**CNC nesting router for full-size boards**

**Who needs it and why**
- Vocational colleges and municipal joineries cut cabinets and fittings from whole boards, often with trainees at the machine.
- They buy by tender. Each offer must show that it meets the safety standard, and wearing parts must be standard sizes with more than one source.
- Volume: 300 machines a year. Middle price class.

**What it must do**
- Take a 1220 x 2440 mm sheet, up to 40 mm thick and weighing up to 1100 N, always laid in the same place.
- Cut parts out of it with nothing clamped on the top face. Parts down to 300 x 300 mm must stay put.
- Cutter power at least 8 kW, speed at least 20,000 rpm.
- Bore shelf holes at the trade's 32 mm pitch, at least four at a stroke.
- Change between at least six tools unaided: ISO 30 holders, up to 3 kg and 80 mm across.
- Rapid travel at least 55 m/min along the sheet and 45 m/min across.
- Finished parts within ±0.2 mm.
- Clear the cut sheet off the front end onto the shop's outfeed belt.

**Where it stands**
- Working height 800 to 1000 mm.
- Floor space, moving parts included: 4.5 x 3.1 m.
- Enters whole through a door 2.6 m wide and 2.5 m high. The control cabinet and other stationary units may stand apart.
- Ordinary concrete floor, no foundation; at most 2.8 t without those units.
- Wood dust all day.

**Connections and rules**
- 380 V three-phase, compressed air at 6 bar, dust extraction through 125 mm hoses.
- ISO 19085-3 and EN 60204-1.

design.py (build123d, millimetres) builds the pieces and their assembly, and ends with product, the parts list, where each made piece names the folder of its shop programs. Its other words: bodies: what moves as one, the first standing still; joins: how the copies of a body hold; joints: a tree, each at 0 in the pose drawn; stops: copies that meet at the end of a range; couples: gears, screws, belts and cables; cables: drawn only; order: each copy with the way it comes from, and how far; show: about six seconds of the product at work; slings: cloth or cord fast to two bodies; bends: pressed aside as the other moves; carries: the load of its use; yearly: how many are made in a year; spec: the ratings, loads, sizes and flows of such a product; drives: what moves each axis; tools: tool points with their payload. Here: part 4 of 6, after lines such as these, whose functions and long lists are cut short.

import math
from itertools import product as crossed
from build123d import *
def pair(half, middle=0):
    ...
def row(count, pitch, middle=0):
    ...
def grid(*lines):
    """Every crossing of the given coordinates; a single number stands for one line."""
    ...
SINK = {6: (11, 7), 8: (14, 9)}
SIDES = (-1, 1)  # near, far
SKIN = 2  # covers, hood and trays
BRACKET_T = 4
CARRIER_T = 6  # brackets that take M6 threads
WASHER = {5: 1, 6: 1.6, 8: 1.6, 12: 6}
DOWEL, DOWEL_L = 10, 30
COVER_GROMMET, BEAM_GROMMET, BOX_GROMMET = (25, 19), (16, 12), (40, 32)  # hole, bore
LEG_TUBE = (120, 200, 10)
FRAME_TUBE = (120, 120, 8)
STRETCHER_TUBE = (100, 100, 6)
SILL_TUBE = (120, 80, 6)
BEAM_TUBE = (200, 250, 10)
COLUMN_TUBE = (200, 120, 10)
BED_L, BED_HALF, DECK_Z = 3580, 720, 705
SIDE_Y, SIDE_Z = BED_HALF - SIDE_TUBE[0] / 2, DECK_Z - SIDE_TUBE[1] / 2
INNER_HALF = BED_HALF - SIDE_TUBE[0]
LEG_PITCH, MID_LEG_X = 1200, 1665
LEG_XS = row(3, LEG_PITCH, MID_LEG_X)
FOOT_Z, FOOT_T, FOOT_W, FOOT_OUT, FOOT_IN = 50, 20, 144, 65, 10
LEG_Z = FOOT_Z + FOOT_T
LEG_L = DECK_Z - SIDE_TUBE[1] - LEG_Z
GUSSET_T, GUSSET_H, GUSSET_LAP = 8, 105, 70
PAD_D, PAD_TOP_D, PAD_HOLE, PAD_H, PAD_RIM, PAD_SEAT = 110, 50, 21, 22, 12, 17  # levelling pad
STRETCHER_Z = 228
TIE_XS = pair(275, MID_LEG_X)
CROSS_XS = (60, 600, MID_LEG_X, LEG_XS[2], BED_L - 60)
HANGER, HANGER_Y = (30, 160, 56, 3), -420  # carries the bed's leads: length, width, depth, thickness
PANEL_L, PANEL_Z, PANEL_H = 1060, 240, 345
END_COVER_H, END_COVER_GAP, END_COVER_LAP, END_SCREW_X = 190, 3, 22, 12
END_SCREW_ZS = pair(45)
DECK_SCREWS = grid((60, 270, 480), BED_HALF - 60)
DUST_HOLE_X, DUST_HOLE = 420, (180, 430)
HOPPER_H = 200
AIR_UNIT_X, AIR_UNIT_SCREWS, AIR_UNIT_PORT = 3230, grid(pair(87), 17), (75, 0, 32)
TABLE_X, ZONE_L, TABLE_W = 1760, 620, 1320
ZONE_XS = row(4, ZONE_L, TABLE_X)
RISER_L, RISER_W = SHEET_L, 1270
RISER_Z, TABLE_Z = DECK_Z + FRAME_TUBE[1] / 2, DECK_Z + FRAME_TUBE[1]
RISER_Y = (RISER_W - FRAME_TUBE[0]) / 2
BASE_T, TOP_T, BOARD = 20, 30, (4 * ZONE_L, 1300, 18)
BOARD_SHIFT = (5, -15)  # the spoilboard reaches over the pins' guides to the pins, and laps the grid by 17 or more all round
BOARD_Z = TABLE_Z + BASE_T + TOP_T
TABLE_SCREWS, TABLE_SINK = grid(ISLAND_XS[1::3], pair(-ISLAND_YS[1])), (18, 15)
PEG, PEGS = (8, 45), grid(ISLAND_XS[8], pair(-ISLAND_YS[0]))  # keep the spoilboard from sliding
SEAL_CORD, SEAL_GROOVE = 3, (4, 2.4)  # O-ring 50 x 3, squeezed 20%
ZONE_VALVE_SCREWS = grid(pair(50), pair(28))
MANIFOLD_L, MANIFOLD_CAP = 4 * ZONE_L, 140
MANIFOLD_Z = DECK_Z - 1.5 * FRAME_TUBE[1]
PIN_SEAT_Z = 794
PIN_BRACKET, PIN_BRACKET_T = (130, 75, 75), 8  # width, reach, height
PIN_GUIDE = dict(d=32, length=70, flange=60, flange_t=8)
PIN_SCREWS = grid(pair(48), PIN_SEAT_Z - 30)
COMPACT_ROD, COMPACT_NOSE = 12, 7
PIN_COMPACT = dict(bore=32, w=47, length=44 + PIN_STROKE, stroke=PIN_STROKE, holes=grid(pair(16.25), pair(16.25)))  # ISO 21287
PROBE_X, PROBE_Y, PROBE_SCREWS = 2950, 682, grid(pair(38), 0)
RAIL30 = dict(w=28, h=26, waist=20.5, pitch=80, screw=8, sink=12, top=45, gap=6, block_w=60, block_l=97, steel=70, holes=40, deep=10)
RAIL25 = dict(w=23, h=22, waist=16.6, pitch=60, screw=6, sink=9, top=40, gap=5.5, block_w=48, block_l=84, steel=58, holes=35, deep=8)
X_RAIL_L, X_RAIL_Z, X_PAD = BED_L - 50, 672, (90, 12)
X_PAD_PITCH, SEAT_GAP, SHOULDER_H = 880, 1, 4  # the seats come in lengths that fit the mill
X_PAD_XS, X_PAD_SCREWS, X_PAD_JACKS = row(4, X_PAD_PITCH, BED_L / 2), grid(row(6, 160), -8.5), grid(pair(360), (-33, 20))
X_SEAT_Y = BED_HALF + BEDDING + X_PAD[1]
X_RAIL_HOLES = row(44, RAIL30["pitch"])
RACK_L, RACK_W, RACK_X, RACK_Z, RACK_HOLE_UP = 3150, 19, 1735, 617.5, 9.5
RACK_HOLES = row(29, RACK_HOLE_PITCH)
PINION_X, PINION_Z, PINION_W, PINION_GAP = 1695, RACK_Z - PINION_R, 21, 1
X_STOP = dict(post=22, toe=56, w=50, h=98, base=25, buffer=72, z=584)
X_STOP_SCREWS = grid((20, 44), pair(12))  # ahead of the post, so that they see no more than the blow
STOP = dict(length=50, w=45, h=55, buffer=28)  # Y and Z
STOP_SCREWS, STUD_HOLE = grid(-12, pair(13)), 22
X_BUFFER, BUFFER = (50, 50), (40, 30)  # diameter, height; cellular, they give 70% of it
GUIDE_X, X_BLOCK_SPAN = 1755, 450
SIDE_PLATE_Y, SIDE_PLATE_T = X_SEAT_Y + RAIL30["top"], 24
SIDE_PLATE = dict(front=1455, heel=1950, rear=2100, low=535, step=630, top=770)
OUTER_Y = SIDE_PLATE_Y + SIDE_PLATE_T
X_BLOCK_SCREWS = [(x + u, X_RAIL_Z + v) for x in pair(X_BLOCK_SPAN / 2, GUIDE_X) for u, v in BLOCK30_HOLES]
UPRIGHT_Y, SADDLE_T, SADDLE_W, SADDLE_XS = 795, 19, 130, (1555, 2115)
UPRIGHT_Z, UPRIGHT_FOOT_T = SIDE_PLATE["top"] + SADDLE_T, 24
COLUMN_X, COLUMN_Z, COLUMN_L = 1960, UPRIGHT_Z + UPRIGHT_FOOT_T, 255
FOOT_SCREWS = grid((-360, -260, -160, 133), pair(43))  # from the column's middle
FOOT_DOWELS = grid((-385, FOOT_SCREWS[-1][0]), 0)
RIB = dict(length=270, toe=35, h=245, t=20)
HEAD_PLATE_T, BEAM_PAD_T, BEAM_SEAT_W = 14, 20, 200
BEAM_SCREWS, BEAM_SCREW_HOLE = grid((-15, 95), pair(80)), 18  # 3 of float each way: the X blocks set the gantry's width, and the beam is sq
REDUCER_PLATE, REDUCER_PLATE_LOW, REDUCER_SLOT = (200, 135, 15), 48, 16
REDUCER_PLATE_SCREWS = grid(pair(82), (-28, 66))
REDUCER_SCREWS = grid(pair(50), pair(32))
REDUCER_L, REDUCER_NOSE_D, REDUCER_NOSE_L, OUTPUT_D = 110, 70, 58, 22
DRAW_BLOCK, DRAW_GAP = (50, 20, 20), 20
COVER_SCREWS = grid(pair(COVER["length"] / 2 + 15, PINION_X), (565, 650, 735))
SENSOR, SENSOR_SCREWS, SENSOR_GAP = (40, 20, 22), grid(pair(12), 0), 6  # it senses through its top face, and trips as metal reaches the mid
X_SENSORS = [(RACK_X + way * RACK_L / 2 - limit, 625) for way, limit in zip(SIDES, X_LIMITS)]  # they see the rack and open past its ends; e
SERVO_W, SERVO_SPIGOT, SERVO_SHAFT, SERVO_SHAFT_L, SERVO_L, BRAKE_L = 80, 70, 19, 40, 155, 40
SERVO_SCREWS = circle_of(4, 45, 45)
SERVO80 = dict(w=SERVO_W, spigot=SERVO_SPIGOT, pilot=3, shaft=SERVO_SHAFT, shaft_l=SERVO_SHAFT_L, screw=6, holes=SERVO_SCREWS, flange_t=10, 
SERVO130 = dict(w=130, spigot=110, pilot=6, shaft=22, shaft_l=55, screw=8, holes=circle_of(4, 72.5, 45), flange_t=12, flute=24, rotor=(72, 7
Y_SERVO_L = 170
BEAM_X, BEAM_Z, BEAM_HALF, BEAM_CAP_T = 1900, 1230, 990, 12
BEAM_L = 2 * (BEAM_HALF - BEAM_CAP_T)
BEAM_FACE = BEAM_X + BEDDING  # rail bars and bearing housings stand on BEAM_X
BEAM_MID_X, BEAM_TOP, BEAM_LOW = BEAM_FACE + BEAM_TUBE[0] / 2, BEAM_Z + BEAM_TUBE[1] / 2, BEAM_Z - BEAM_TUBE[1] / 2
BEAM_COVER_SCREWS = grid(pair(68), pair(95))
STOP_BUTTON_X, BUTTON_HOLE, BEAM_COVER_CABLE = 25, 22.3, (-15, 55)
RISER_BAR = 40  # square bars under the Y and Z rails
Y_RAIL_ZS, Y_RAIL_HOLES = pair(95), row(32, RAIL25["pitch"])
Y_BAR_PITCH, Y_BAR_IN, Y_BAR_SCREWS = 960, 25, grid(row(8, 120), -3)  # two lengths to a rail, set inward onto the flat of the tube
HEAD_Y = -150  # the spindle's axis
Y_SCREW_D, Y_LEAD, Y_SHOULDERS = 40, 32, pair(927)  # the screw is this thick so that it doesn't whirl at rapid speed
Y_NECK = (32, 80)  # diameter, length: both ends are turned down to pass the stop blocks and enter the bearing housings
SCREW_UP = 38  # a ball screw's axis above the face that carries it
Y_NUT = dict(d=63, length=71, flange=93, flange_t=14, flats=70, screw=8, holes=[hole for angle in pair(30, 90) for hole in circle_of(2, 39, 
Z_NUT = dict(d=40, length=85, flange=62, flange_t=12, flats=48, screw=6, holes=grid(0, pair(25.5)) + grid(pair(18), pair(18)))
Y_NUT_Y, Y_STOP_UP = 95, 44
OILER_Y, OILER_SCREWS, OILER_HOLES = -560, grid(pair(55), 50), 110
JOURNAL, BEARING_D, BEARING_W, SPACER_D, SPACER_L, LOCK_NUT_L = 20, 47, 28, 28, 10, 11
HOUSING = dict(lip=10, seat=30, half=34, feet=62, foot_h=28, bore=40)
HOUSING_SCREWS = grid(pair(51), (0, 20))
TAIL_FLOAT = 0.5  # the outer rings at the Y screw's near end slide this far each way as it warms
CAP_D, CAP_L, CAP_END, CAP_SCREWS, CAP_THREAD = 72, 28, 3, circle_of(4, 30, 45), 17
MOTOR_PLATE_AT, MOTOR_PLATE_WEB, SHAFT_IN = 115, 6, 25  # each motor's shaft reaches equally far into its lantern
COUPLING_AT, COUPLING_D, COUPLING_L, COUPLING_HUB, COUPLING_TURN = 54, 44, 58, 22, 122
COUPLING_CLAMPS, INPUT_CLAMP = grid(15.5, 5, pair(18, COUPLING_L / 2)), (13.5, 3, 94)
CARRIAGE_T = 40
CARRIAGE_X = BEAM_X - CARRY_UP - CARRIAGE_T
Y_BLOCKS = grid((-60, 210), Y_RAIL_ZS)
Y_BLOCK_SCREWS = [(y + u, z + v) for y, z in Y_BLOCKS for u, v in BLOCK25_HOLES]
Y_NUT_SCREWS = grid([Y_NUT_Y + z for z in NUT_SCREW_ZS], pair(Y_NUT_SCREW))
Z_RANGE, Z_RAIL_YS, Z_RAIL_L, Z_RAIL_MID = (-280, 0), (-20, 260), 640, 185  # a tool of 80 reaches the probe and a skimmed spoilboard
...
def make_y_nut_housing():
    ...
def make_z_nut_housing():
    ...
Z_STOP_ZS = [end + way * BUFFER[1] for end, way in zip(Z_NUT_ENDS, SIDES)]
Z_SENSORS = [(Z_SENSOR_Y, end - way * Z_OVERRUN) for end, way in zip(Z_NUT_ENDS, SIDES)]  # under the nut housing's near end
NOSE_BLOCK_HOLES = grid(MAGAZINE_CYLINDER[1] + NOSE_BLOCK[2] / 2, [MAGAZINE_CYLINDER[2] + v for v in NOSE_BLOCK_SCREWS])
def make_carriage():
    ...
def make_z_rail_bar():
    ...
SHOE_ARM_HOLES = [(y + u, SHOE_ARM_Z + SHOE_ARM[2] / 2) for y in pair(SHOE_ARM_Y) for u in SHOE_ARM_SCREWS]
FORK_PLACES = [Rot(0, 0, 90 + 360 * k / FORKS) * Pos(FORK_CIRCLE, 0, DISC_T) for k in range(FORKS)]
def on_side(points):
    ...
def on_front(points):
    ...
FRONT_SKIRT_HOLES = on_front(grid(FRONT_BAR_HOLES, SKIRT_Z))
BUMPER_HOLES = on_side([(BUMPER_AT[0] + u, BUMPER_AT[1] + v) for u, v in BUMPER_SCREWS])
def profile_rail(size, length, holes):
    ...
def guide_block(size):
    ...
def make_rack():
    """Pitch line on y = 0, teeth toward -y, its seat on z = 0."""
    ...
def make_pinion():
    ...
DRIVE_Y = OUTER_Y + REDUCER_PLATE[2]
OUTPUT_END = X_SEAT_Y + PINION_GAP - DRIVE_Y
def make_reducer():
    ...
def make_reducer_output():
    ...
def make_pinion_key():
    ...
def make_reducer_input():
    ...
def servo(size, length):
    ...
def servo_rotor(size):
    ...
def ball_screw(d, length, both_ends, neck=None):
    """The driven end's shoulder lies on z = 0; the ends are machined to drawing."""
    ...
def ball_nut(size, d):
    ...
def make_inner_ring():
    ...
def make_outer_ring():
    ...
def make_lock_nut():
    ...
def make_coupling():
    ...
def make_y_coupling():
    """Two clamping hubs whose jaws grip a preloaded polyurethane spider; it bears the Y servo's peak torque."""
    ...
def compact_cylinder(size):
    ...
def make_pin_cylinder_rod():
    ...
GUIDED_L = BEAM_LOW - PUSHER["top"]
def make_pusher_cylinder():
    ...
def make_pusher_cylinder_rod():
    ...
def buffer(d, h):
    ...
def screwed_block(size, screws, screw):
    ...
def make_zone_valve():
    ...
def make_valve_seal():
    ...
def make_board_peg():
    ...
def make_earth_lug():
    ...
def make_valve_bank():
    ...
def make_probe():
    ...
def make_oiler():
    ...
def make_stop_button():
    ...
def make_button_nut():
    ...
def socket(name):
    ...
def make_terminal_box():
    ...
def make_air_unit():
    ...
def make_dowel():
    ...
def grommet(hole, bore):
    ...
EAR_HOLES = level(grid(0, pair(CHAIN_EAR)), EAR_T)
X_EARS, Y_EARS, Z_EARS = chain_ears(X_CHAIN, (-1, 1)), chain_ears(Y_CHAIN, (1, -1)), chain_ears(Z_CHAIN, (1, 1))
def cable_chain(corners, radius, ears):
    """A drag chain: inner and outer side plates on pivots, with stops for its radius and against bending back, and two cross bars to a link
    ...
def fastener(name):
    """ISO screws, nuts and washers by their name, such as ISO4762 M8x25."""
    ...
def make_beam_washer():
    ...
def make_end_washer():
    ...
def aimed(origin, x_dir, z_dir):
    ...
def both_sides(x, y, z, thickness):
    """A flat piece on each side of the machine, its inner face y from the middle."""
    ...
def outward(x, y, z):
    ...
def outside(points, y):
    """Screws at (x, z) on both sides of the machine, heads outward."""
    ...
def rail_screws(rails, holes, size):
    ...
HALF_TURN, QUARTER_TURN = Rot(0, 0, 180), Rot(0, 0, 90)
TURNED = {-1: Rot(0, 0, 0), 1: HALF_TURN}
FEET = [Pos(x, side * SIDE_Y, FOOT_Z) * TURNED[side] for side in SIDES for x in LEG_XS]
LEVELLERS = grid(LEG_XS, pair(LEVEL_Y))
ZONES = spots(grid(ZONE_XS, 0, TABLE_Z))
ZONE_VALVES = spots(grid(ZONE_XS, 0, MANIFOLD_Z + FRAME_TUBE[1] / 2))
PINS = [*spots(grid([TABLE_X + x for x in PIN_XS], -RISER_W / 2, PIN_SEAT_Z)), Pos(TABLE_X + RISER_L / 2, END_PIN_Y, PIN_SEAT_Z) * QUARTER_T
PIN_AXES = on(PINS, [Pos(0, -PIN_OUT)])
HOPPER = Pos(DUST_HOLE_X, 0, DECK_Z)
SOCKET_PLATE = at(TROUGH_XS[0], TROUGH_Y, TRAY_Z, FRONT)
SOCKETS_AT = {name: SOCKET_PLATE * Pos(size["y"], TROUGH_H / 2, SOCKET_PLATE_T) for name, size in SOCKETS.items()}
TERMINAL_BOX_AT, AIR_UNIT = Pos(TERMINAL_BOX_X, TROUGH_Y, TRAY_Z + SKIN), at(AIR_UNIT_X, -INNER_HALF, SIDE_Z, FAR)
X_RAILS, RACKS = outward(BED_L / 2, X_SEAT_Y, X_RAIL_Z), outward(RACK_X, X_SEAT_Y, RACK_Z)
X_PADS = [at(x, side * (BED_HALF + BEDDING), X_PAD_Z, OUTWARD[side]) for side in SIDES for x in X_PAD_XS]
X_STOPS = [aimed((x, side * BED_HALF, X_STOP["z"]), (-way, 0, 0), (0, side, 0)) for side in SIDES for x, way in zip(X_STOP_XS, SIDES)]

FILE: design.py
Y_STOPS = [aimed((BEAM_FACE, y, BEAM_Z + Y_STOP_UP), (0, -way, 0), (-1, 0, 0)) for y, way in zip(Y_STOP_YS, SIDES)]
Z_STOPS = [aimed((CARRIAGE_X, HEAD_Y + y, BEAM_Z + z), (0, 0, -way), (-1, 0, 0)) for y, z, way in zip(Z_STOP_YS, Z_STOP_ZS, SIDES)]
STOPS = Y_STOPS + Z_STOPS
UPRIGHTS = spots(grid(COLUMN_X, pair(UPRIGHT_Y), 0))
X_DRIVES, REDUCER_PLATES = outward(PINION_X, DRIVE_Y, PINION_Z), outward(PINION_X, OUTER_Y, PINION_Z)
DRIVE_COVERS = [Pos(PINION_X, side * OUTER_Y, PINION_Z) * TURNED[-side] for side in SIDES]
BEAM_CAPS = both_sides(BEAM_MID_X, BEAM_HALF - BEAM_CAP_T, BEAM_Z, BEAM_CAP_T)
Y_RAILS = spots(grid(BEAM_X - RISER_BAR, 0, [BEAM_Z + z for z in Y_RAIL_ZS]), FRONT)
Y_BARS = [at(BEAM_X, y, BEAM_Z + z, FRONT) * TURNED[-way] for z, way in zip(Y_RAIL_ZS, SIDES) for y in pair(Y_BAR_PITCH / 2)]
HEAD = at(CARRIAGE_X, HEAD_Y, BEAM_Z, BACK)
SLIDE = at(Z_PLATE_X, HEAD_Y, NOSE_Z, BACK)
SPINDLE_PLATE = at(SPINDLE_PLATE_X, HEAD_Y, NOSE_Z, BACK)
NOSE = Pos(SPINDLE_X, HEAD_Y, NOSE_Z)
DRILL_SLIDE, DRILL_BLOCK = at(DRILL_SLIDE_X, HEAD_Y, NOSE_Z, BACK), Pos(DRILL_SLIDE_X, HEAD_Y, NOSE_Z + DRILL_RISE)
DRILL_RAILS = [aimed((Z_PLATE_X, HEAD_Y + y, NOSE_Z + DRILL_RAIL_Z), (0, 0, 1), (-1, 0, 0)) for y in DRILL_RAIL_YS]
LIFT_BRACKET = Pos(LIFT_X, HEAD_Y + LIFT_Y, NOSE_Z + Z_PLATE["top"])
LIFT_CYLINDER, TRAM = LIFT_BRACKET * at(0, 0, LIFT_BRACKET_T, DOWN), SLIDE * Pos(*TRAM_AT)
Z_BARS = [aimed((CARRIAGE_X, HEAD_Y + y, BEAM_Z + Z_RAIL_MID), (0, 0, 1), (-1, 0, 0)) for y in Z_RAIL_YS]
Z_RAILS = on(Z_BARS, [Pos(0, 0, RISER_BAR)])

SCREW_ENDS = [at(BEAM_X - SCREW_UP, Y_SHOULDERS[0], BEAM_Z, NEAR), at(BEAM_X - SCREW_UP, Y_SHOULDERS[1], BEAM_Z, ALONG_Y), at(CARRIAGE_X - SCREW_UP, HEAD_Y + Z_SCREW_Y, BEAM_Z + Z_SHOULDER)]
DRIVEN_ENDS = SCREW_ENDS[1:]
HOUSINGS = [SCREW_ENDS[0] * Pos(0, 0, -TAIL_FLOAT), *DRIVEN_ENDS]
COUPLINGS = on(DRIVEN_ENDS, [Pos(0, 0, COUPLING_AT) * Rot(0, 0, COUPLING_TURN)])
MOTOR_PLATES = on(DRIVEN_ENDS, [Pos(0, 0, MOTOR_PLATE_AT)])
Y_SERVO, Z_SERVO = [plate * Pos(0, 0, size["shaft_l"] - SHAFT_IN) for plate, size in zip(MOTOR_PLATES, (SERVO130, SERVO80))]
X_SERVOS = on(X_DRIVES, [Pos(0, 0, REDUCER_L) * QUARTER_TURN])
Y_NUT_AT = at(BEAM_X - SCREW_UP, HEAD_Y + Y_NUT_Y, BEAM_Z, ALONG_Y)
Z_NUT_AT = at(CARRIAGE_X - SCREW_UP, HEAD_Y + Z_SCREW_Y, NOSE_Z + Z_NUT_Z)
SENSORS = [at(x, side * SIDE_PLATE_Y, z, OUTWARD[-side]) for side, (x, z) in ((-1, X_SENSORS[0]), (-1, X_SENSORS[1]), (1, X_SENSORS[1]))]
SENSORS += on([HEAD], level(Y_SENSORS, CARRIAGE_T) + on(level(Z_SENSORS, 0, DOWN), [QUARTER_TURN]))
VALVE_BANKS = [at(LEG_XS[1] + LEG_PITCH / 2, -INNER_HALF, SIDE_Z, FAR), HEAD * at(*VALVE_BANK_AT, CARRIAGE_T)]
SHOE_AT = NOSE * Pos(0, 0, SHOE["z"])
SHOE_CYLINDER = NOSE * at(SHOE_CYLINDER_X, SHOE_ARM_Y, SHOE_ARM_Z + SHOE_ARM[2], DOWN)
MAGAZINE_RAILS = spots(grid(CARRIAGE_X, HEAD_Y + MAGAZINE_RAIL_Y, [BEAM_Z + z for z in MAGAZINE_RAIL_ZS]), FRONT)
MAGAZINE_AT = at(MAGAZINE_SLIDE_X, HEAD_Y + DISC_Y, BEAM_Z, BACK)
MAGAZINE_PUSH = at(CARRIAGE_X - MAGAZINE_CYLINDER[0], HEAD_Y + MAGAZINE_CYLINDER[1], BEAM_Z + MAGAZINE_CYLINDER[2], ALONG_Y)
LUG_AT = DISC_Y + MAGAZINE_SLIDE["horn"] - MAGAZINE_CYLINDER[1]
DAMPER_OUT = LUG_AT - LUG_T - NOSE_BLOCK[2]
INDEX, DISC = Pos(SPINDLE_X, HEAD_Y + DISC_Y, INDEX_Z), Pos(SPINDLE_X, HEAD_Y + DISC_Y, DISC_Z)
FORKS_AT = on([DISC], FORK_PLACES)
HOOD_AT = Pos(HOOD["front"], HEAD_Y + HOOD_Y, HOOD["low"])
HOOD_FRONT, HOOD_SIDE = HOOD_AT * at(facing=BACK), HOOD_AT * at(0, -HOOD["half"], 0, NEAR)
DOORS = [at(HINGE_X, HEAD_Y + HOOD_Y + side * HOOD["half"], z, facing) for side, z, facing in zip(SIDES, (DOOR_Z, HATCH_Z), (NEAR, ALONG_Y))]
HINGES = [door * Pos(0, v) for door, heights in zip(DOORS, (DOOR_HINGES, HATCH_HINGES)) for v in heights]
LOCKS_AT = [at(x, HEAD_Y + HOOD_Y + side * HOOD["half"], z, facing) for side, (x, z), facing in zip(SIDES, LOCKS, (NEAR, ALONG_Y))]
PUSHER_CYLINDERS = spots(grid(BEAM_MID_X, PUSHER_YS, BEAM_LOW))
X_CHAIN_AT = at(X_CHAIN[0][0], TRAY_Y, X_CHAIN[0][1], NEAR)
Y_CHAIN_AT = at(Y_CHAIN_X, *Y_CHAIN[0], BACK)
Z_CHAIN_AT = at(Z_CHAIN[0][0], HEAD_Y + Z_CHAIN_Y, Z_CHAIN[0][1], NEAR)
X_BRACKET_AT = Pos(X_BRACKET_X, -UPRIGHT_Y - COLUMN_TUBE[1] / 2, X_CHAIN[-1][1] - CHAIN_H / 2)
Z_BRACKETS = [Pos(SHELF_BRACKET_X, HEAD_Y + Z_CHAIN_Y, SHELF_Z), Pos(Z_BRACKET_X, HEAD_Y + Z_CHAIN_Y, NOSE_Z + Z_PLATE["top"])]
BOARD_AT = Pos(BOX_AT[0], HEAD_Y + BOX_AT[1], SHELF_Z)
BUTTONS = outward(BEAM_MID_X + STOP_BUTTON_X, BEAM_HALF + SKIN, BEAM_Z)
EARTHS = [Pos(TRAY_ARM_XS[0], BED_EARTH_Y, TRAY_Z) * QUARTER_TURN, at(COLUMN_X + COLUMN_EARTH[0], -UPRIGHT_Y - COLUMN_TUBE[1] / 2, COLUMN_EARTH[1], NEAR), Pos(SHELF_EARTH[0], HEAD_Y + SHELF_EARTH[1], SHELF_Z) * HALF_TURN]
LIP_FIXINGS = spots([(PUSHER["front"], y, z) for y, z in LIP_SCREWS], FRONT)
OILER = at(BEAM_FACE + BEAM_TUBE[0], OILER_Y, BEAM_Z, BACK)

PLACES = {
    "Near side member": [Pos(BED_L / 2, -SIDE_Y, SIDE_Z)],
    "Far side member": [Pos(BED_L / 2, SIDE_Y, SIDE_Z)],
    "Leg": on(FEET, [Pos(0, 0, FOOT_T + LEG_L / 2)]),
    "Foot plate": FEET,
    "Foot gusset": on(FEET, spots(grid((-LEG_TUBE[0] / 2 - GUSSET_T, LEG_TUBE[0] / 2), -LEG_TUBE[1] / 2, FOOT_T), BACK)),
    "Levelling pad": level(LEVELLERS, 0),
    "Stretcher": [at(x, side * (BED_HALF - STRETCHER_TUBE[0] / 2), STRETCHER_Z, BACK) * TURNED[side] for x in pair(LEG_PITCH / 2, MID_LEG_X) for side in SIDES],
    "Sill": spots(grid(LEG_XS, 0, LEG_Z + SILL_TUBE[1] / 2), NEAR),
    "Tie": spots(grid(TIE_XS, 0, STRETCHER_Z), NEAR),
    "Cross member": spots(grid(CROSS_XS, 0, DECK_Z - FRAME_TUBE[1] / 2), NEAR),
    "Table bearer": spots(grid(row(3, ZONE_L, TABLE_X), 0, RISER_Z), NEAR),
    "Side riser": [Pos(TABLE_X, side * RISER_Y, RISER_Z) * TURNED[side] for side in SIDES],
    "End riser": [Pos(TABLE_X + way * (RISER_L - FRAME_TUBE[0]) / 2, 0, RISER_Z) * Rot(0, 0, 90 * way) for way in SIDES],
    "X pad bedding": X_PADS,
    "X rail pad": X_PADS,
    "Side panel": both_sides(MID_LEG_X + LEG_PITCH / 2, BED_HALF, PANEL_Z, BRACKET_T),
    "Tray arm": spots(grid(TRAY_ARM_XS, (TRAY_Y - TRAY_W / 2 - BED_HALF) / 2, TRAY_Z - ARM_BAR[1] / 2)),
    "Lead hanger": spots(grid(LEG_XS[1:], HANGER_Y, DECK_Z - FRAME_TUBE[1])),
    "Earth lug": EARTHS,
    "Manifold": [Pos(TABLE_X, 0, MANIFOLD_Z)],
    "Manifold cap": [at(TABLE_X - MANIFOLD_L / 2, 0, MANIFOLD_Z, FRONT)],
    "Manifold outlet": [at(TABLE_X + MANIFOLD_L / 2, 0, MANIFOLD_Z, BACK)],
    "Vacuum spigot": [at(TABLE_X + MANIFOLD_L / 2 + BRACKET_T, 0, MANIFOLD_Z, BACK)],
    "Duct spigot": [HOPPER * at(0, 0, -HOPPER_H, DOWN), Pos(PUSHER["duct"], 0, PUSHER["top"]), at(SHELF_X, HEAD_Y, HOSE_Z, FRONT), SHOE_AT * Pos(SHOE_DUCT_X, 0, SHOE["t"]),
                    at(SHELF_X + CARRIER_T, HEAD_Y, HOSE_Z, BACK)],
    "End cover": [Pos(0, 0, DECK_Z), Pos(BED_L, 0, DECK_Z) * HALF_TURN],
    "Deck": [Pos(0, 0, DECK_Z)],
    "Dust hopper": [HOPPER],
    "Hopper end": on([HOPPER], [at(-DUST_HOLE[0] / 2, facing=FRONT), at(DUST_HOLE[0] / 2, facing=BACK)]),
    "X stop block": X_STOPS,
    "X buffer": on(X_STOPS, [at(0, 0, X_STOP["buffer"], BACK)]),
    "Stop block": STOPS,
    "Buffer": on(STOPS, [at(0, 0, STOP["buffer"], BACK)]),
    "Table base": ZONES,
    "Table top": on(ZONES, [Pos(0, 0, BASE_T)]),
    "Spoilboard": [Pos(TABLE_X + BOARD_SHIFT[0], BOARD_SHIFT[1], BOARD_Z)],
    "Board peg": on(ZONES, level(PEGS, BASE_T + TOP_T + BOARD[2] - 1 - PEG[1])),
    "Zone valve": ZONE_VALVES,
    "Valve seal": on(ZONE_VALVES, [Pos(0, 0, SEAL_GROOVE[1] / 2)]),
    "Vacuum pipe": spots(grid(ZONE_XS, 0, PIPE_Z)),
    "Pin bracket": PINS,
    "Pin cylinder": PIN_AXES,
    "Pin cylinder rod": PIN_AXES,
    "Stop pin": on(PIN_AXES, [Pos(0, 0, COMPACT_NOSE)]),
    "Pin guide": on(PIN_AXES, [Pos(0, 0, PIN_BRACKET_T)]),
    "Tool probe": [Pos(PROBE_X, PROBE_Y, DECK_Z)],
    "Valve bank": VALVE_BANKS,
    "Air unit": [AIR_UNIT],
    "Cable trough": [Pos(TROUGH_XS[0], TROUGH_Y, TRAY_Z)],
    "Socket plate": [SOCKET_PLATE],
    **{name: [place] for name, place in SOCKETS_AT.items()},
    "Terminal box": [TERMINAL_BOX_AT],
    "X chain tray": [Pos(TROUGH_XS[1], TRAY_Y, TRAY_Z)],
    "X chain": [X_CHAIN_AT],
    "X chain bracket": [X_BRACKET_AT],
    "X rail": X_RAILS,
    "X block": [place for side in SIDES for place in spots(grid(pair(X_BLOCK_SPAN / 2, GUIDE_X), side * X_SEAT_Y, X_RAIL_Z), OUTWARD[side])],
    "Rack": RACKS,
    "Side plate": both_sides(PINION_X, SIDE_PLATE_Y, PINION_Z, SIDE_PLATE_T),
    "Saddle plate": on(UPRIGHTS, [Pos(0, 0, SIDE_PLATE["top"])]),
    "Draw block": on(REDUCER_PLATES, [Pos(0, REDUCER_PLATE[1] - REDUCER_PLATE_LOW + DRAW_GAP)]),
    "Pinion guard": outward(PINION_X, SIDE_PLATE_Y, PINION_Z),
    "Dowel": on(UPRIGHTS, level(FOOT_DOWELS, UPRIGHT_Z - DOWEL_L / 2)) + on([SPINDLE_PLATE], level(SPINDLE_DOWELS, -DOWEL_L / 2)) + on([SLIDE], level([TRAM_PIVOT], -DOWEL_L / 2)),
    "Upright foot": on(UPRIGHTS, [Pos(0, 0, UPRIGHT_Z)]),
    "Near column": [UPRIGHTS[0] * Pos(0, 0, COLUMN_Z + COLUMN_L / 2)],
    "Far column": [UPRIGHTS[1] * Pos(0, 0, COLUMN_Z + COLUMN_L / 2)],
    "Upright rib": on(UPRIGHTS, [at(-COLUMN_TUBE[0] / 2, RIB["t"] / 2, COLUMN_Z, NEAR)]),
    "Upright head": on(UPRIGHTS, [Pos(0, 0, COLUMN_Z + COLUMN_L)]),
    "Beam bedding": on(UPRIGHTS, [Pos(0, 0, BEAM_LOW - BEAM_PAD_T)]),
    "Beam washer": on(UPRIGHTS, level(BEAM_SCREWS, COLUMN_Z + COLUMN_L, DOWN)),
    "Beam pad": on(UPRIGHTS, [Pos(0, 0, BEAM_LOW - BEAM_PAD_T)]),
    "Beam": [Pos(BEAM_MID_X, 0, BEAM_Z)],
    "Beam cap": BEAM_CAPS,
    "Beam cover": both_sides(BEAM_MID_X, BEAM_HALF, BEAM_Z, SKIN),
    "Beam grommet": outward(BEAM_MID_X + BEAM_COVER_CABLE[0], BEAM_HALF + SKIN, BEAM_Z + BEAM_COVER_CABLE[1]),
    "Stop button": BUTTONS,
    "Stop button nut": on(BUTTONS, [at(0, 0, -SKIN, DOWN)]),
    "Oiler": [OILER],
    "Reducer plate": REDUCER_PLATES,
    "Reducer": X_DRIVES,
    "Reducer output": X_DRIVES,
    "Reducer input": X_DRIVES,
    "Pinion": outward(PINION_X, X_SEAT_Y, PINION_Z),
    "Pinion key": X_DRIVES,
    "Pinion washer": on(X_DRIVES, [at(0, 0, OUTPUT_END, DOWN)]),
    "Servo": X_SERVOS,
    "Servo rotor": X_SERVOS,
    "Y servo": [Y_SERVO],
    "Y servo rotor": [Y_SERVO],
    "Brake servo": [Z_SERVO],
    "Brake servo rotor": [Z_SERVO],
    "Near drive cover": DRIVE_COVERS[:1],
    "Far drive cover": DRIVE_COVERS[1:],
    "Cover grommet": [cover * cover_inlet(side) for cover, side in zip(DRIVE_COVERS, SIDES)],
    "Cover floor": on(DRIVE_COVERS, [Pos(0, 0, COVER_OUTLINE[0][1])]),
    "Left cover end": DRIVE_COVERS,
    "Right cover end": DRIVE_COVERS,
    "Home switch": SENSORS,
    "Pusher cylinder": PUSHER_CYLINDERS,
    "Pusher cylinder rod": PUSHER_CYLINDERS,
    "Pusher": [Pos(PUSHER["front"] + PUSHER["length"] / 2, 0, PUSHER["top"])],
    "Pusher lip": [at(PUSHER["front"], 0, LIP_LOW, FRONT)],
    "Y bar bedding": Y_BARS,
    "Y rail bar": Y_BARS,
    "Y rail": Y_RAILS,
    "Y block": spots([(BEAM_X - RISER_BAR, HEAD_Y + y, BEAM_Z + z) for y, z in Y_BLOCKS], FRONT),
    "Y chain tray": [Pos(Y_CHAIN_X, Y_TRAY_YS[0], BEAM_TOP) * QUARTER_TURN],
    "Y chain": [Y_CHAIN_AT],
    "Housing bedding": on(HOUSINGS[:2], [at(SCREW_UP, facing=FRONT)]),
    "Bearing housing": HOUSINGS,
    "Bearing outer ring": SCREW_ENDS,
    "Bearing inner ring": SCREW_ENDS,
    "Bearing cap": HOUSINGS[:1],
    "Motor lantern": DRIVEN_ENDS,
    "Bearing spacer": on(SCREW_ENDS, [Pos(0, 0, BEARING_W)]),
    "Lock nut": on(SCREW_ENDS, [Pos(0, 0, BEARING_W + SPACER_L)]),
    "Y coupling": COUPLINGS[:1],
    "Coupling": COUPLINGS[1:],
    "Y motor plate": MOTOR_PLATES[:1],
    "Motor plate": MOTOR_PLATES[1:],
    "Y ball screw": DRIVEN_ENDS[:1],
    "Y ball nut": [Y_NUT_AT],
    "Y nut housing": [Y_NUT_AT],
    "Carriage": [HEAD],
    "Z rail bar": Z_BARS,
    "Z rail": Z_RAILS,
    "Z block": [aimed((CARRIAGE_X - RISER_BAR, HEAD_Y + y, NOSE_Z + z), (0, 0, 1), (-1, 0, 0)) for y, z in Z_BLOCKS],
    "Z ball screw": DRIVEN_ENDS[1:],
    "Z ball nut": [Z_NUT_AT],
    "Z nut housing": [Z_NUT_AT],
    "Z plate": [SLIDE],
    "Spindle plate": [SPINDLE_PLATE],
    "Spindle": [NOSE],
    "Spindle shaft": [NOSE],
    "Nose collar": [NOSE * Pos(0, 0, NOSE_L - COLLAR_T)],
    "Tram block": [TRAM],
    "Tool": [NOSE, *on(FORKS_AT[1:], [Pos(0, 0, FORK_T / 2 + TOOL_GROOVE[1])])],
    "Drill rail": DRILL_RAILS,
    "Drill guide": [aimed((Z_PLATE_X, HEAD_Y + y, NOSE_Z + z), (0, 0, 1), (-1, 0, 0)) for y, z in DRILL_GUIDES],
    "Drill slide": [DRILL_SLIDE],
    "Lift bracket": [LIFT_BRACKET],
    "Lift cylinder": [LIFT_CYLINDER],
    "Lift cylinder rod": [LIFT_CYLINDER],
    "Drill block": [DRILL_BLOCK],
    "Drill rotor": [DRILL_BLOCK * Pos(*DRILL_MOTOR)],
    "Drill spindle": on([DRILL_BLOCK], level(DRILLS, 0)),
    "Drill piston": on([DRILL_BLOCK], level(DRILLS, 0)),
    "Shoe guide arm": [NOSE * Pos(0, -SHOE_ARM_Y, SHOE_ARM_Z)],
    "Shoe cylinder arm": [NOSE * Pos(0, SHOE_ARM_Y, SHOE_ARM_Z)],
    "Ball bush": on([NOSE], level(grid(SHOE_ROD_X, pair(SHOE_ARM_Y)), SHOE_ARM_Z)),
    "Shoe rod": on([SHOE_AT], level(grid(SHOE_ROD_X, pair(SHOE_ARM_Y)), SHOE["t"])),
    "Dust shoe": [SHOE_AT],
    "Brush": [SHOE_AT],
    "Shoe cylinder": [SHOE_CYLINDER],
    "Shoe cylinder rod": [SHOE_CYLINDER],
    "Round cylinder": [MAGAZINE_PUSH],
    "Round cylinder rod": [MAGAZINE_PUSH * Pos(0, 0, MAGAZINE_AIR_STROKE - MAGAZINE_STROKE)],
    "Magazine damper": [MAGAZINE_PUSH * Pos(*DAMPER_AT, LUG_AT - LUG_T)],
    "Cylinder block": [MAGAZINE_PUSH],
    "Magazine rail": MAGAZINE_RAILS,
    "Magazine block": on(MAGAZINE_RAILS, [Pos(MAGAZINE_STROKE / 2, 0, 0)]),
    "Magazine slide": [MAGAZINE_AT],
    "Magazine arm": [INDEX * Pos(0, 0, -MAGAZINE_ARM_T)],
    "Magazine rib": [at(MAGAZINE_SLIDE_X, HEAD_Y + DISC_Y + LUG_T / 2, INDEX_Z, NEAR)],
    "Magazine lug": [MAGAZINE_PUSH * at(0, 0, LUG_AT, DOWN)],
    "Index motor": [INDEX],
    "Index flange": [INDEX],
    "Disc hub": [DISC * Pos(0, 0, DISC_T)],
    "Tool disc": [DISC],
    "Tool fork": FORKS_AT,
    "Chain shelf": [Pos(SHELF_X, HEAD_Y, SHELF_Z)],
    "Z chain bracket": Z_BRACKETS,
    "Z chain": [Z_CHAIN_AT],
    "Hose bracket": [at(SHELF_X, HEAD_Y, HOSE_Z, BACK)],
    "Standoff": on([BOARD_AT], level(PCB_HOLES, 0)),
    "Head board": [BOARD_AT * Pos(0, 0, STANDOFF_L)],
    "Cover spacer": on([BOARD_AT], level(BOX_SCREWS, 0)),
    "Board cover": [BOARD_AT * Pos(0, 0, BOX[2])],
    "Board grommet": [BOARD_AT * Pos(0, 0, BOX[2])],
    "Hood": [HOOD_AT],
    "Hood roof": [HOOD_AT * Pos(0, 0, HOOD["top"] - HOOD["low"] - SKIN)],
    "Hood back": [at(CARRIAGE_X, HEAD_Y + HOOD_Y, HOOD_BACK["low"], FRONT), at(CARRIAGE_X - HOOD_BACK["t"], HEAD_Y + HOOD_Y, HOOD_BACK["low"], BACK)],
    "Window": [HOOD_FRONT * Pos(0, 0, SKIN)],
    "Window washer": on([HOOD_FRONT], level(on_front(WINDOW_SCREWS), SKIN + WINDOW["t"])),
    "Magazine door": DOORS[:1],
    "Service door": DOORS[1:],
    "Hinge pin leaf": HINGES,
    "Hinge door leaf": HINGES,
    "Guard lock": LOCKS_AT,
    "Lock striker": LOCKS_AT,
    "Hood bumper": on([HOOD_SIDE], level(on_side([BUMPER_AT]), 0)),
    "Skirt": [HOOD_AT],
    "Front skirt bar": [HOOD_FRONT * Pos(0, SKIRT_Z - HOOD["low"], 2 * SKIN)],
    "Side skirt bar": [at(SIDE_BAR_X, HEAD_Y + HOOD_Y + side * (HOOD["half"] - 2 * SKIN), SKIRT_Z, OUTWARD[-side]) for side in SIDES],
}

# Screws, nuts and washers: standard, places. Socket screws are class 12.9; all that go into tapped holes are set with medium thread locker, which also seals those in the manifold.
HOOD_SKIRT_SCREWS = on([HOOD_FRONT], level(FRONT_SKIRT_HOLES, 0, DOWN)) + on([Pos(0, HEAD_Y + HOOD_Y)], outside(grid([SIDE_BAR_X + u for u in SIDE_BAR_HOLES], SKIRT_Z), HOOD["half"]))
FASTENERS = {
    "Levelling screw": ("ISO4017 M20x100", level(LEVELLERS, PAD_SEAT + 100)),
    "Levelling nut": ("ISO4035 M20", level(LEVELLERS, LEG_Z)),
    "End cover screw": ("ISO7380 M6x12", outside(grid((END_SCREW_X, BED_L - END_SCREW_X), [SIDE_Z + z for z in END_SCREW_ZS]), BED_HALF + SKIN)),
    "Deck screw": ("ISO7380 M6x12", level([(x, side * y) for x, y in DECK_SCREWS for side in SIDES], DECK_Z + SKIN)),
    "X pad screw": ("ISO4762 M8x20", on(X_PADS, level(X_PAD_SCREWS, X_PAD[1] + SHOULDER_H - SINK[8][1]))),
    "X stop screw": ("ISO4762 M8x35", on(X_STOPS, level(X_STOP_SCREWS, X_STOP["base"]))),
    "Stop screw": ("ISO4762 M8x60", on(STOPS, level(STOP_SCREWS, STOP["h"] - SINK[8][1]))),
    "Table washer": ("ISO7089 M8", on(ZONES, level(TABLE_SCREWS, BASE_T + TOP_T - TABLE_SINK[1]))),
    "Table screw": ("ISO4762 M8x45", on(ZONES, level(TABLE_SCREWS, BASE_T + TOP_T - TABLE_SINK[1] + WASHER[8]))),
    "Zone valve screw": ("ISO4762 M6x20", on(ZONE_VALVES, level(ZONE_VALVE_SCREWS, 10))),
    "Pin bracket screw": ("ISO4762 M8x16", on(PINS, spots([(u, -PIN_BRACKET_T, z - PIN_SEAT_Z) for u, z in PIN_SCREWS], NEAR))),
    "Pin cylinder screw": ("ISO4762 M6x25", on(PIN_AXES, level(PIN_COMPACT["holes"], PIN_BRACKET_T + PIN_GUIDE["flange_t"]))),
    "Probe screw": ("ISO4762 M6x20", on(PLACES["Tool probe"], level(PROBE_SCREWS, 10))),
    "Valve bank screw": ("ISO4762 M5x16", on(VALVE_BANKS, level(VALVE_BANK_SCREWS, 8))),
    "Air unit screw": ("ISO4762 M6x16", on([AIR_UNIT], level(AIR_UNIT_SCREWS, 4))),
    "Socket screw": ("ISO4762 M4x8", [place * Pos(u, v, 3) for name, place in SOCKETS_AT.items() for u, v in SOCKET_SCREWS[name]]),
    "Terminal box screw": ("ISO7380 M5x10", on([TERMINAL_BOX_AT], level(TERMINAL_BOX_SCREWS, -SKIN, DOWN))),
    "X tray screw": ("ISO7380 M6x12", level(grid([*TRAY_ARM_XS[:2], TRAY_ARM_XS[3]], pair(CHAIN_EAR, TRAY_Y)), TRAY_Z + SKIN)),
    "Earth screw": ("ISO4762 M6x12", on(EARTHS, [Pos(0, 0, LUG_RING_T)])),
    "Chain screw": ("ISO4762 M6x12", on(on([X_CHAIN_AT], X_EARS) + on([Y_CHAIN_AT], Y_EARS) + on([Z_CHAIN_AT], Z_EARS), EAR_HOLES)),
    "X bracket screw": ("ISO4762 M6x16", on([X_BRACKET_AT], spots([(u, -CARRIER_T, v) for u, v in X_BRACKET_SCREWS], NEAR))),
    "X rail screw": ("ISO4762 M8x25", rail_screws(X_RAILS, X_RAIL_HOLES, RAIL30)),

    "Rack screw": ("ISO4762 M6x20", on(RACKS, level(grid(RACK_HOLES, RACK_HOLE_UP), RACK_W - SINK[6][1]))),
    "X block washer": ("ISO7089 M8", outside(X_BLOCK_SCREWS, OUTER_Y)),
    "X block screw": ("ISO4762 M8x35", outside(X_BLOCK_SCREWS, OUTER_Y + WASHER[8])),
    "Upright screw": ("ISO4762 M12x40", on(UPRIGHTS, level(FOOT_SCREWS, COLUMN_Z))),
    "Beam screw": ("ISO4762 M12x40", on(PLACES["Beam washer"], [Pos(0, 0, WASHER[12])])),
    "Beam cover screw": ("ISO7380 M6x12", outside([(BEAM_MID_X + u, BEAM_Z + v) for u, v in BEAM_COVER_SCREWS], BEAM_HALF + SKIN)),
    "Oiler screw": ("ISO4762 M6x16", on([OILER], level(OILER_SCREWS, 6))),
    "Reducer plate washer": ("ISO7089 M8", on(X_DRIVES, level(REDUCER_PLATE_SCREWS, 0))),
    "Reducer plate screw": ("ISO4762 M8x30", on(X_DRIVES, level(REDUCER_PLATE_SCREWS, WASHER[8]))),
    "Reducer screw": ("ISO4762 M6x20", on(X_DRIVES, level(REDUCER_SCREWS, 10))),
    "Draw screw": ("ISO4762 M6x50", on(PLACES["Draw block"], [at(0, DRAW_BLOCK[1], REDUCER_PLATE[2] / 2, FAR)])),
    "Pinion screw": ("ISO4762 M8x20", on(PLACES["Pinion washer"], [Pos(0, 0, 3)])),
    "Input clamp screw": ("ISO4762 M4x12", on(X_DRIVES, [at(*INPUT_CLAMP, FAR)])),
    "Coupling screw": ("ISO4762 M5x16", on(COUPLINGS, spots(COUPLING_CLAMPS, FAR))),
    "Servo screw": ("ISO4762 M6x20", on([*X_SERVOS, Z_SERVO], level(SERVO_SCREWS, SERVO80["flange_t"]))),
    "Y servo screw": ("ISO4762 M8x25", on([Y_SERVO], level(SERVO130["holes"], SERVO130["flange_t"]))),
    "Drive cover screw": ("ISO7380 M6x12", outside(COVER_SCREWS, OUTER_Y + SKIN)),
    "Switch screw": ("ISO7380 M4x30", on(SENSORS, level(SENSOR_SCREWS, SENSOR[2]))),  # low heads, which run clear of the racks
    "Pusher cylinder screw": ("ISO4762 M8x20", on(PUSHER_CYLINDERS, level(GUIDED_SCREWS, -10, DOWN))),
    "Pusher screw": ("ISO4762 M8x12", on(PUSHER_CYLINDERS, level(GUIDED_PLATE_SCREWS, -GUIDED_L - PUSHER["t"], DOWN))),
    "Lip washer": ("ISO7089 M6", on(LIP_FIXINGS, [Pos(0, 0, LIP_T)])),
    "Lip screw": ("ISO7380 M6x20", on(LIP_FIXINGS, [Pos(0, 0, LIP_T + WASHER[6])])),
    "Lip nut": ("ISO7040 M6", on(LIP_FIXINGS, [at(0, 0, -PUSHER["t"], DOWN)])),
    "Y bar screw": ("ISO4762 M8x45", on(Y_BARS, level(Y_BAR_SCREWS, RISER_BAR - SINK[8][1]))),
    "Y rail screw": ("ISO4762 M6x25", rail_screws(Y_RAILS, Y_RAIL_HOLES, RAIL25)),
    "Y tray screw": ("ISO7380 M6x12", level(grid(pair(CHAIN_EAR, Y_CHAIN_X), Y_TRAY_SCREW_YS), BEAM_TOP + SKIN)),
    "Housing screw": ("ISO4762 M8x45", on(HOUSINGS, spots([(SCREW_UP - HOUSING["foot_h"], v, z) for v, z in HOUSING_SCREWS], FRONT))),
    "Cap screw": ("ISO4762 M5x50", on(HOUSINGS, level(CAP_SCREWS, -HOUSING["lip"], DOWN))),
    "Motor plate screw": ("ISO4762 M5x20", on(MOTOR_PLATES, level(CAP_SCREWS, MOTOR_PLATE_WEB))),
    "Y nut screw": ("ISO4762 M8x30", on([Y_NUT_AT], level(Y_NUT["holes"], Y_NUT["flange_t"]))),
    "Y block screw": ("ISO4762 M6x40", on([HEAD], level(Y_BLOCK_SCREWS, SINK[6][1], DOWN))),
    "Y housing screw": ("ISO4762 M8x45", on([HEAD], level(Y_NUT_SCREWS, SINK[8][1], DOWN))),
    "Z rail screw": ("ISO4762 M6x65", rail_screws(Z_RAILS, Z_RAIL_HOLES, RAIL25)),
    "Z nut screw": ("ISO4762 M6x25", on([Z_NUT_AT], level(Z_NUT["holes"], Z_NUT["flange_t"]))),
    "Z block screw": ("ISO4762 M6x25", on([SLIDE], level(Z_BLOCK_SCREWS, SINK[6][1], DOWN))),
    "Z housing screw": ("ISO4762 M8x30", on([SLIDE], level(Z_NUT_SCREWS, SINK[8][1], DOWN))),
    "Spindle screw": ("ISO4762 M8x35", on([SPINDLE_PLATE], level(SPINDLE_SCREWS, SPINDLE_PLATE_T - SINK[8][1]))),
    "Shoe arm screw": ("ISO4762 M6x40", on([SPINDLE_PLATE], level(SHOE_ARM_HOLES, SPINDLE_PLATE_T - SINK[6][1]))),
    "Spindle plate screw": ("ISO4762 M8x50", on([SPINDLE_PLATE], level(SPINDLE_PLATE_SCREWS, 0, DOWN))),
    "Collar screw": ("ISO4762 M5x35", on([NOSE], level(COLLAR_SCREWS, NOSE_L - COLLAR_T, DOWN))),
    "Tram block screw": ("ISO4762 M6x40", on([TRAM], level(TRAM_BLOCK_SCREWS, -TRAM_BLOCK[2], DOWN))),
    "Tram screw": ("ISO4762 M6x55", [TRAM * at(0, TRAM_BLOCK[1] / 2, -SPINDLE_PLATE_T / 2, FAR)]),
    "Drill rail screw": ("ISO4762 M6x25", rail_screws(DRILL_RAILS, DRILL_RAIL_HOLES, RAIL25)),
    "Drill guide screw": ("ISO4762 M6x20", on([DRILL_SLIDE], level(DRILL_GUIDE_SCREWS, SINK[6][1], DOWN))),
    "Lift bracket screw": ("ISO4762 M8x25", on([LIFT_BRACKET], level(LIFT_BRACKET_SCREWS, LIFT_BRACKET_T))),
    "Lift cylinder screw": ("ISO4762 M6x20", on([LIFT_CYLINDER], level(LIFT_COMPACT["holes"], LIFT_BRACKET_T))),
    "Drill block screw": ("ISO4762 M8x30", on([DRILL_SLIDE * Pos(0, DRILL_RISE)], level(DRILL_BLOCK_SCREWS, -DRILL_FLANGE_T, DOWN))),
    "Bush screw": ("ISO4762 M4x16", on(PLACES["Ball bush"], level(BUSH_SCREWS, -BUSH_FLANGE_T, DOWN))),
    "Shoe rod screw": ("ISO4762 M8x16", on([SHOE_AT], level(grid(SHOE_ROD_X, pair(SHOE_ARM_Y)), 0, DOWN))),
    "Brush screw": ("ISO4762 M4x12", on([SHOE_AT], level(BRUSH_SCREWS, SHOE["t"]))),
    "Rod nut": ("ISO4035 M10x1.25", on([SHOE_AT * Pos(SHOE_CYLINDER_X, SHOE_ARM_Y)], [at(z=SHOE["t"]), at(facing=DOWN)]) + on([MAGAZINE_PUSH], [at(0, 0, LUG_AT - LUG_T, DOWN), at(z=LUG_AT)])),
    "Cylinder block screw": ("ISO4762 M6x50", on([HEAD], level(NOSE_BLOCK_HOLES, CARRIAGE_T))),
    "Magazine rail screw": ("ISO4762 M6x25", rail_screws(MAGAZINE_RAILS, MAGAZINE_RAIL_HOLES, RAIL25)),
    "Magazine block screw": ("ISO4762 M6x16", on([MAGAZINE_AT], level(MAGAZINE_BLOCK_SCREWS, 0, DOWN))),
    "Index motor screw": ("ISO4762 M5x16", on([INDEX], level(INDEX_SCREWS, 8))),
    "Hub screw": ("ISO4762 M5x30", on([DISC], level(HUB_SCREWS, DISC_T + HUB_L - HUB_WEB, DOWN))),
    "Disc screw": ("ISO4762 M5x20", on([DISC], level(DISC_SCREWS, 0, DOWN))),
    "Fork washer": ("ISO7089 M5", on(FORKS_AT, level(FORK_SCREWS, FORK_T))),
    "Fork screw": ("ISO4762 M5x16", on(FORKS_AT, level(FORK_SCREWS, FORK_T + WASHER[5]))),
    "Shelf screw": ("ISO4762 M8x20", on([HEAD], level(SHELF_SCREWS + HOSE_SCREWS, CARRIAGE_T + CARRIER_T))),
    "Z bracket screw": ("ISO4762 M6x16", on(Z_BRACKETS, level(Z_BRACKET_SCREWS, CARRIER_T))),
    "Board screw": ("ISO4762 M3x6", on([BOARD_AT], level(PCB_HOLES, STANDOFF_L + PCB[2]))),
    "Board cover screw": ("ISO4762 M5x100", on([BOARD_AT], level(BOX_SCREWS, BOX[2]))),
    "Hood screw": ("ISO4762 M6x50", on([HEAD], level(HOOD_SCREWS, CARRIAGE_T))),
    "Window screw": ("ISO7380 M5x16", on([HOOD_FRONT], level(on_front(WINDOW_SCREWS), 0, DOWN))),
    "Lock screw": ("ISO7380 M5x10", on(LOCKS_AT, level(LOCK_SCREWS, 0))),
    "Striker screw": ("ISO7380 M5x8", on(LOCKS_AT, level(STRIKER_SCREWS, 0))),
    "Bumper screw": ("ISO7380 M5x25", on([HOOD_SIDE], level(BUMPER_HOLES, BUMPER[2]))),
    "Hood nut": ("ISO7040 M5", on([HOOD_FRONT], level(on_front(WINDOW_SCREWS), SKIN + WINDOW["t"] + WASHER[5])) + on([HOOD_SIDE], level(BUMPER_HOLES, -SKIN, DOWN))),
    "Skirt screw": ("ISO7380 M5x10", HOOD_SKIRT_SCREWS),
}
PLACES |= {name: places for name, (_, places) in FASTENERS.items()}


def copies(name, piece=None):
    piece = piece or fastener(FASTENERS[name][0])
    return [place * piece for place in PLACES[name]]


if __name__ == "__main__":
    assembly = Compound(children=[
        *copies("Near side member", make_near_side_member()),  # Near side member
        *copies("Far side member", make_far_side_member()),  # Far side member
        *copies("Leg", make_leg()),  # Leg
        *copies("Foot plate", make_foot_plate()),  # Foot plate
        *copies("Foot gusset", make_foot_gusset()),  # Foot gusset
        *copies("Levelling pad", make_levelling_pad()),  # Levelling pad
        *copies("Stretcher", make_stretcher()),  # Stretcher
        *copies("Sill", make_sill()),  # Sill
        *copies("Tie", make_tie()),  # Tie
        *copies("Cross member", make_cross_member()),  # Cross member
        *copies("Table bearer", make_table_bearer()),  # Table bearer
        *copies("Side riser", make_side_riser()),  # Side riser
        *copies("End riser", make_end_riser()),  # End riser
        *copies("X pad bedding", make_x_pad_bedding()),  # X pad bedding
        *copies("X rail pad", make_x_rail_pad()),  # X rail pad
        *copies("Side panel", make_side_panel()),  # Side panel
        *copies("Tray arm", make_tray_arm()),  # Tray arm
        *copies("Lead hanger", make_lead_hanger()),  # Lead hanger
        *copies("Earth lug", make_earth_lug()),  # Earth lug
        *copies("Manifold", make_manifold()),  # Manifold
        *copies("Manifold cap", make_manifold_cap()),  # Manifold cap
        *copies("Manifold outlet", make_manifold_outlet()),  # Manifold outlet
        *copies("Vacuum spigot", make_duct_spigot()),  # Vacuum spigot
        *copies("Duct spigot", make_duct_spigot()),  # Duct spigot
        *copies("End cover", make_end_cover()),  # End cover
        *copies("Deck", make_deck()),  # Deck
        *copies("Dust hopper", make_dust_hopper()),  # Dust hopper
        *copies("Hopper end", make_hopper_end()),  # Hopper end
        *copies("X stop block", make_x_stop_block()),  # X stop block
        *copies("X buffer", buffer(*X_BUFFER)),  # X buffer
        *copies("Stop block", make_stop_block()),  # Stop block
        *copies("Buffer", buffer(*BUFFER)),  # Buffer
        *copies("Table base", make_table_base()),  # Table base
        *copies("Table top", make_table_top()),  # Table top
        *copies("Spoilboard", make_spoilboard()),  # Spoilboard
        *copies("Board peg", make_board_peg()),  # Board peg
        *copies("Zone valve", make_zone_valve()),  # Zone valve
        *copies("Valve seal", make_valve_seal()),  # Valve seal
        *copies("Vacuum pipe", make_vacuum_pipe()),  # Vacuum pipe
        *copies("Pin bracket", make_pin_bracket()),  # Pin bracket
        *copies("Pin cylinder", compact_cylinder(PIN_COMPACT)),  # Pin cylinder
        *copies("Pin cylinder rod", make_pin_cylinder_rod()),  # Pin cylinder rod
        *copies("Stop pin", make_stop_pin()),  # Stop pin
        *copies("Pin guide", make_pin_guide()),  # Pin guide
        *copies("Tool probe", make_probe()),  # Tool probe
        *copies("Valve bank", make_valve_bank()),  # Valve bank
        *copies("Air unit", make_air_unit()),  # Air unit
        *copies("Cable trough", make_cable_trough()),  # Cable trough
        *copies("Socket plate", make_socket_plate()),  # Socket plate
        *copies("Signal socket", socket("Signal socket")),  # Signal socket
        *copies("Servo socket", socket("Servo socket")),  # Servo socket
        *copies("Spindle socket", socket("Spindle socket")),  # Spindle socket
        *copies("Terminal box", make_terminal_box()),  # Terminal box
        *copies("X chain tray", make_x_chain_tray()),  # X chain tray
        *copies("X chain", cable_chain(X_CHAIN, X_CHAIN_R, X_EARS)),  # X chain
        *copies("X chain bracket", make_x_chain_bracket()),  # X chain bracket
        *copies("X rail", profile_rail(RAIL30, X_RAIL_L, X_RAIL_HOLES)),  # X rail
        *copies("X block", guide_block(RAIL30)),  # X block
        *copies("Rack", make_rack()),  # Rack
        *copies("Side plate", make_side_plate()),  # Side plate
        *copies("Saddle plate", make_saddle_plate()),  # Saddle plate
        *copies("Draw block", make_draw_block()),  # Draw block
        *copies("Pinion guard", make_pinion_guard()),  # Pinion guard
        *copies("Dowel", make_dowel()),  # Dowel
        *copies("Upright foot", make_upright_foot()),  # Upright foot
        *copies("Near column", make_near_column()),  # Near column
        *copies("Far column", make_far_column()),  # Far column
        *copies("Upright rib", make_upright_rib()),  # Upright rib
        *copies("Upright head", make_upright_head()),  # Upright head
        *copies("Beam bedding", make_beam_bedding()),  # Beam bedding
        *copies("Beam washer", make_beam_washer()),  # Beam washer
        *copies("Beam pad", make_beam_pad()),  # Beam pad
        *copies("Beam", make_beam()),  # Beam
        *copies("Beam cap", make_beam_cap()),  # Beam cap
        *copies("Beam cover", make_beam_cover()),  # Beam cover
        *copies("Beam grommet", grommet(*BEAM_GROMMET)),  # Beam grommet
        *copies("Stop button", make_stop_button()),  # Stop button
        *copies("Stop button nut", make_button_nut()),  # Stop button nut
        *copies("Oiler", make_oiler()),  # Oiler
        *copies("Reducer plate", make_reducer_plate()),  # Reducer plate
        *copies("Reducer", make_reducer()),  # Reducer
        *copies("Reducer output", make_reducer_output()),  # Reducer output
        *copies("Reducer input", make_reducer_input()),  # Reducer input
        *copies("Pinion", make_pinion()),  # Pinion
        *copies("Pinion key", make_pinion_key()),  # Pinion key
        *copies("Pinion washer", make_end_washer()),  # Pinion washer
        *copies("Servo", servo(SERVO80, SERVO_L)),  # Servo
        *copies("Servo rotor", servo_rotor(SERVO80)),  # Servo rotor
        *copies("Y servo", servo(SERVO130, Y_SERVO_L)),  # Y servo
        *copies("Y servo rotor", servo_rotor(SERVO130)),  # Y servo rotor
        *copies("Brake servo", servo(SERVO80, SERVO_L + BRAKE_L)),  # Brake servo
        *copies("Brake servo rotor", servo_rotor(SERVO80)),  # Brake servo rotor
        *copies("Near drive cover", make_near_drive_cover()),  # Near drive cover
        *copies("Far drive cover", make_far_drive_cover()),  # Far drive cover
        *copies("Cover grommet", grommet(*COVER_GROMMET)),  # Cover grommet
        *copies("Cover floor", make_cover_floor()),  # Cover floor
        *copies("Left cover end", make_left_cover_end()),  # Left cover end
        *copies("Right cover end", make_right_cover_end()),  # Right cover end
        *copies("Home switch", screwed_block(SENSOR, SENSOR_SCREWS, 4)),  # Home switch
        *copies("Pusher cylinder", make_pusher_cylinder()),  # Pusher cylinder
        *copies("Pusher cylinder rod", make_pusher_cylinder_rod()),  # Pusher cylinder rod
        *copies("Pusher", make_pusher()),  # Pusher
        *copies("Pusher lip", make_pusher_lip()),  # Pusher lip
        *copies("Y bar bedding", make_y_bar_bedding()),  # Y bar bedding
        *copies("Y rail bar", make_y_rail_bar()),  # Y rail bar
        *copies("Y rail", profile_rail(RAIL25, BEAM_L, Y_RAIL_HOLES)),  # Y rail
        *copies("Y block", guide_block(RAIL25)),  # Y block
        *copies("Y chain tray", make_y_chain_tray()),  # Y chain tray
        *copies("Y chain", cable_chain(Y_CHAIN, Y_CHAIN_R, Y_EARS)),  # Y chain
        *copies("Housing bedding", make_housing_bedding()),  # Housing bedding
        *copies("Bearing housing", make_bearing_housing()),  # Bearing housing
        *copies("Bearing outer ring", make_outer_ring()),  # Bearing outer ring
        *copies("Bearing inner ring", make_inner_ring()),  # Bearing inner ring
        *copies("Bearing cap", make_bearing_cap()),  # Bearing cap
        *copies("Motor lantern", make_motor_lantern()),  # Motor lantern
        *copies("Bearing spacer", make_bearing_spacer()),  # Bearing spacer
        *copies("Lock nut", make_lock_nut()),  # Lock nut
        *copies("Y coupling", make_y_coupling()),  # Y coupling
        *copies("Coupling", make_coupling()),  # Coupling
        *copies("Y motor plate", make_y_motor_plate()),  # Y motor plate
        *copies("Motor plate", make_motor_plate()),  # Motor plate
        *copies("Y ball screw", ball_screw(Y_SCREW_D, Y_SHOULDERS[1] - Y_SHOULDERS[0], True, Y_NECK)),  # Y ball screw
        *copies("Y ball nut", ball_nut(Y_NUT, Y_SCREW_D)),  # Y ball nut
        *copies("Y nut housing", make_y_nut_housing()),  # Y nut housing
        *copies("Carriage", make_carriage()),  # Carriage
        *copies("Z rail bar", make_z_rail_bar()),  # Z rail bar
        *copies("Z rail", profile_rail(RAIL25, Z_RAIL_L, Z_RAIL_HOLES)),  # Z rail
        *copies("Z block", guide_block(RAIL25)),  # Z block
        *copies("Z ball screw", ball_screw(Z_SCREW_D, Z_THREAD_L, False)),  # Z ball screw
        *copies("Z ball nut", ball_nut(Z_NUT, Z_SCREW_D)),  # Z ball nut
        *copies("Z nut housing", make_z_nut_housing()),  # Z nut housing
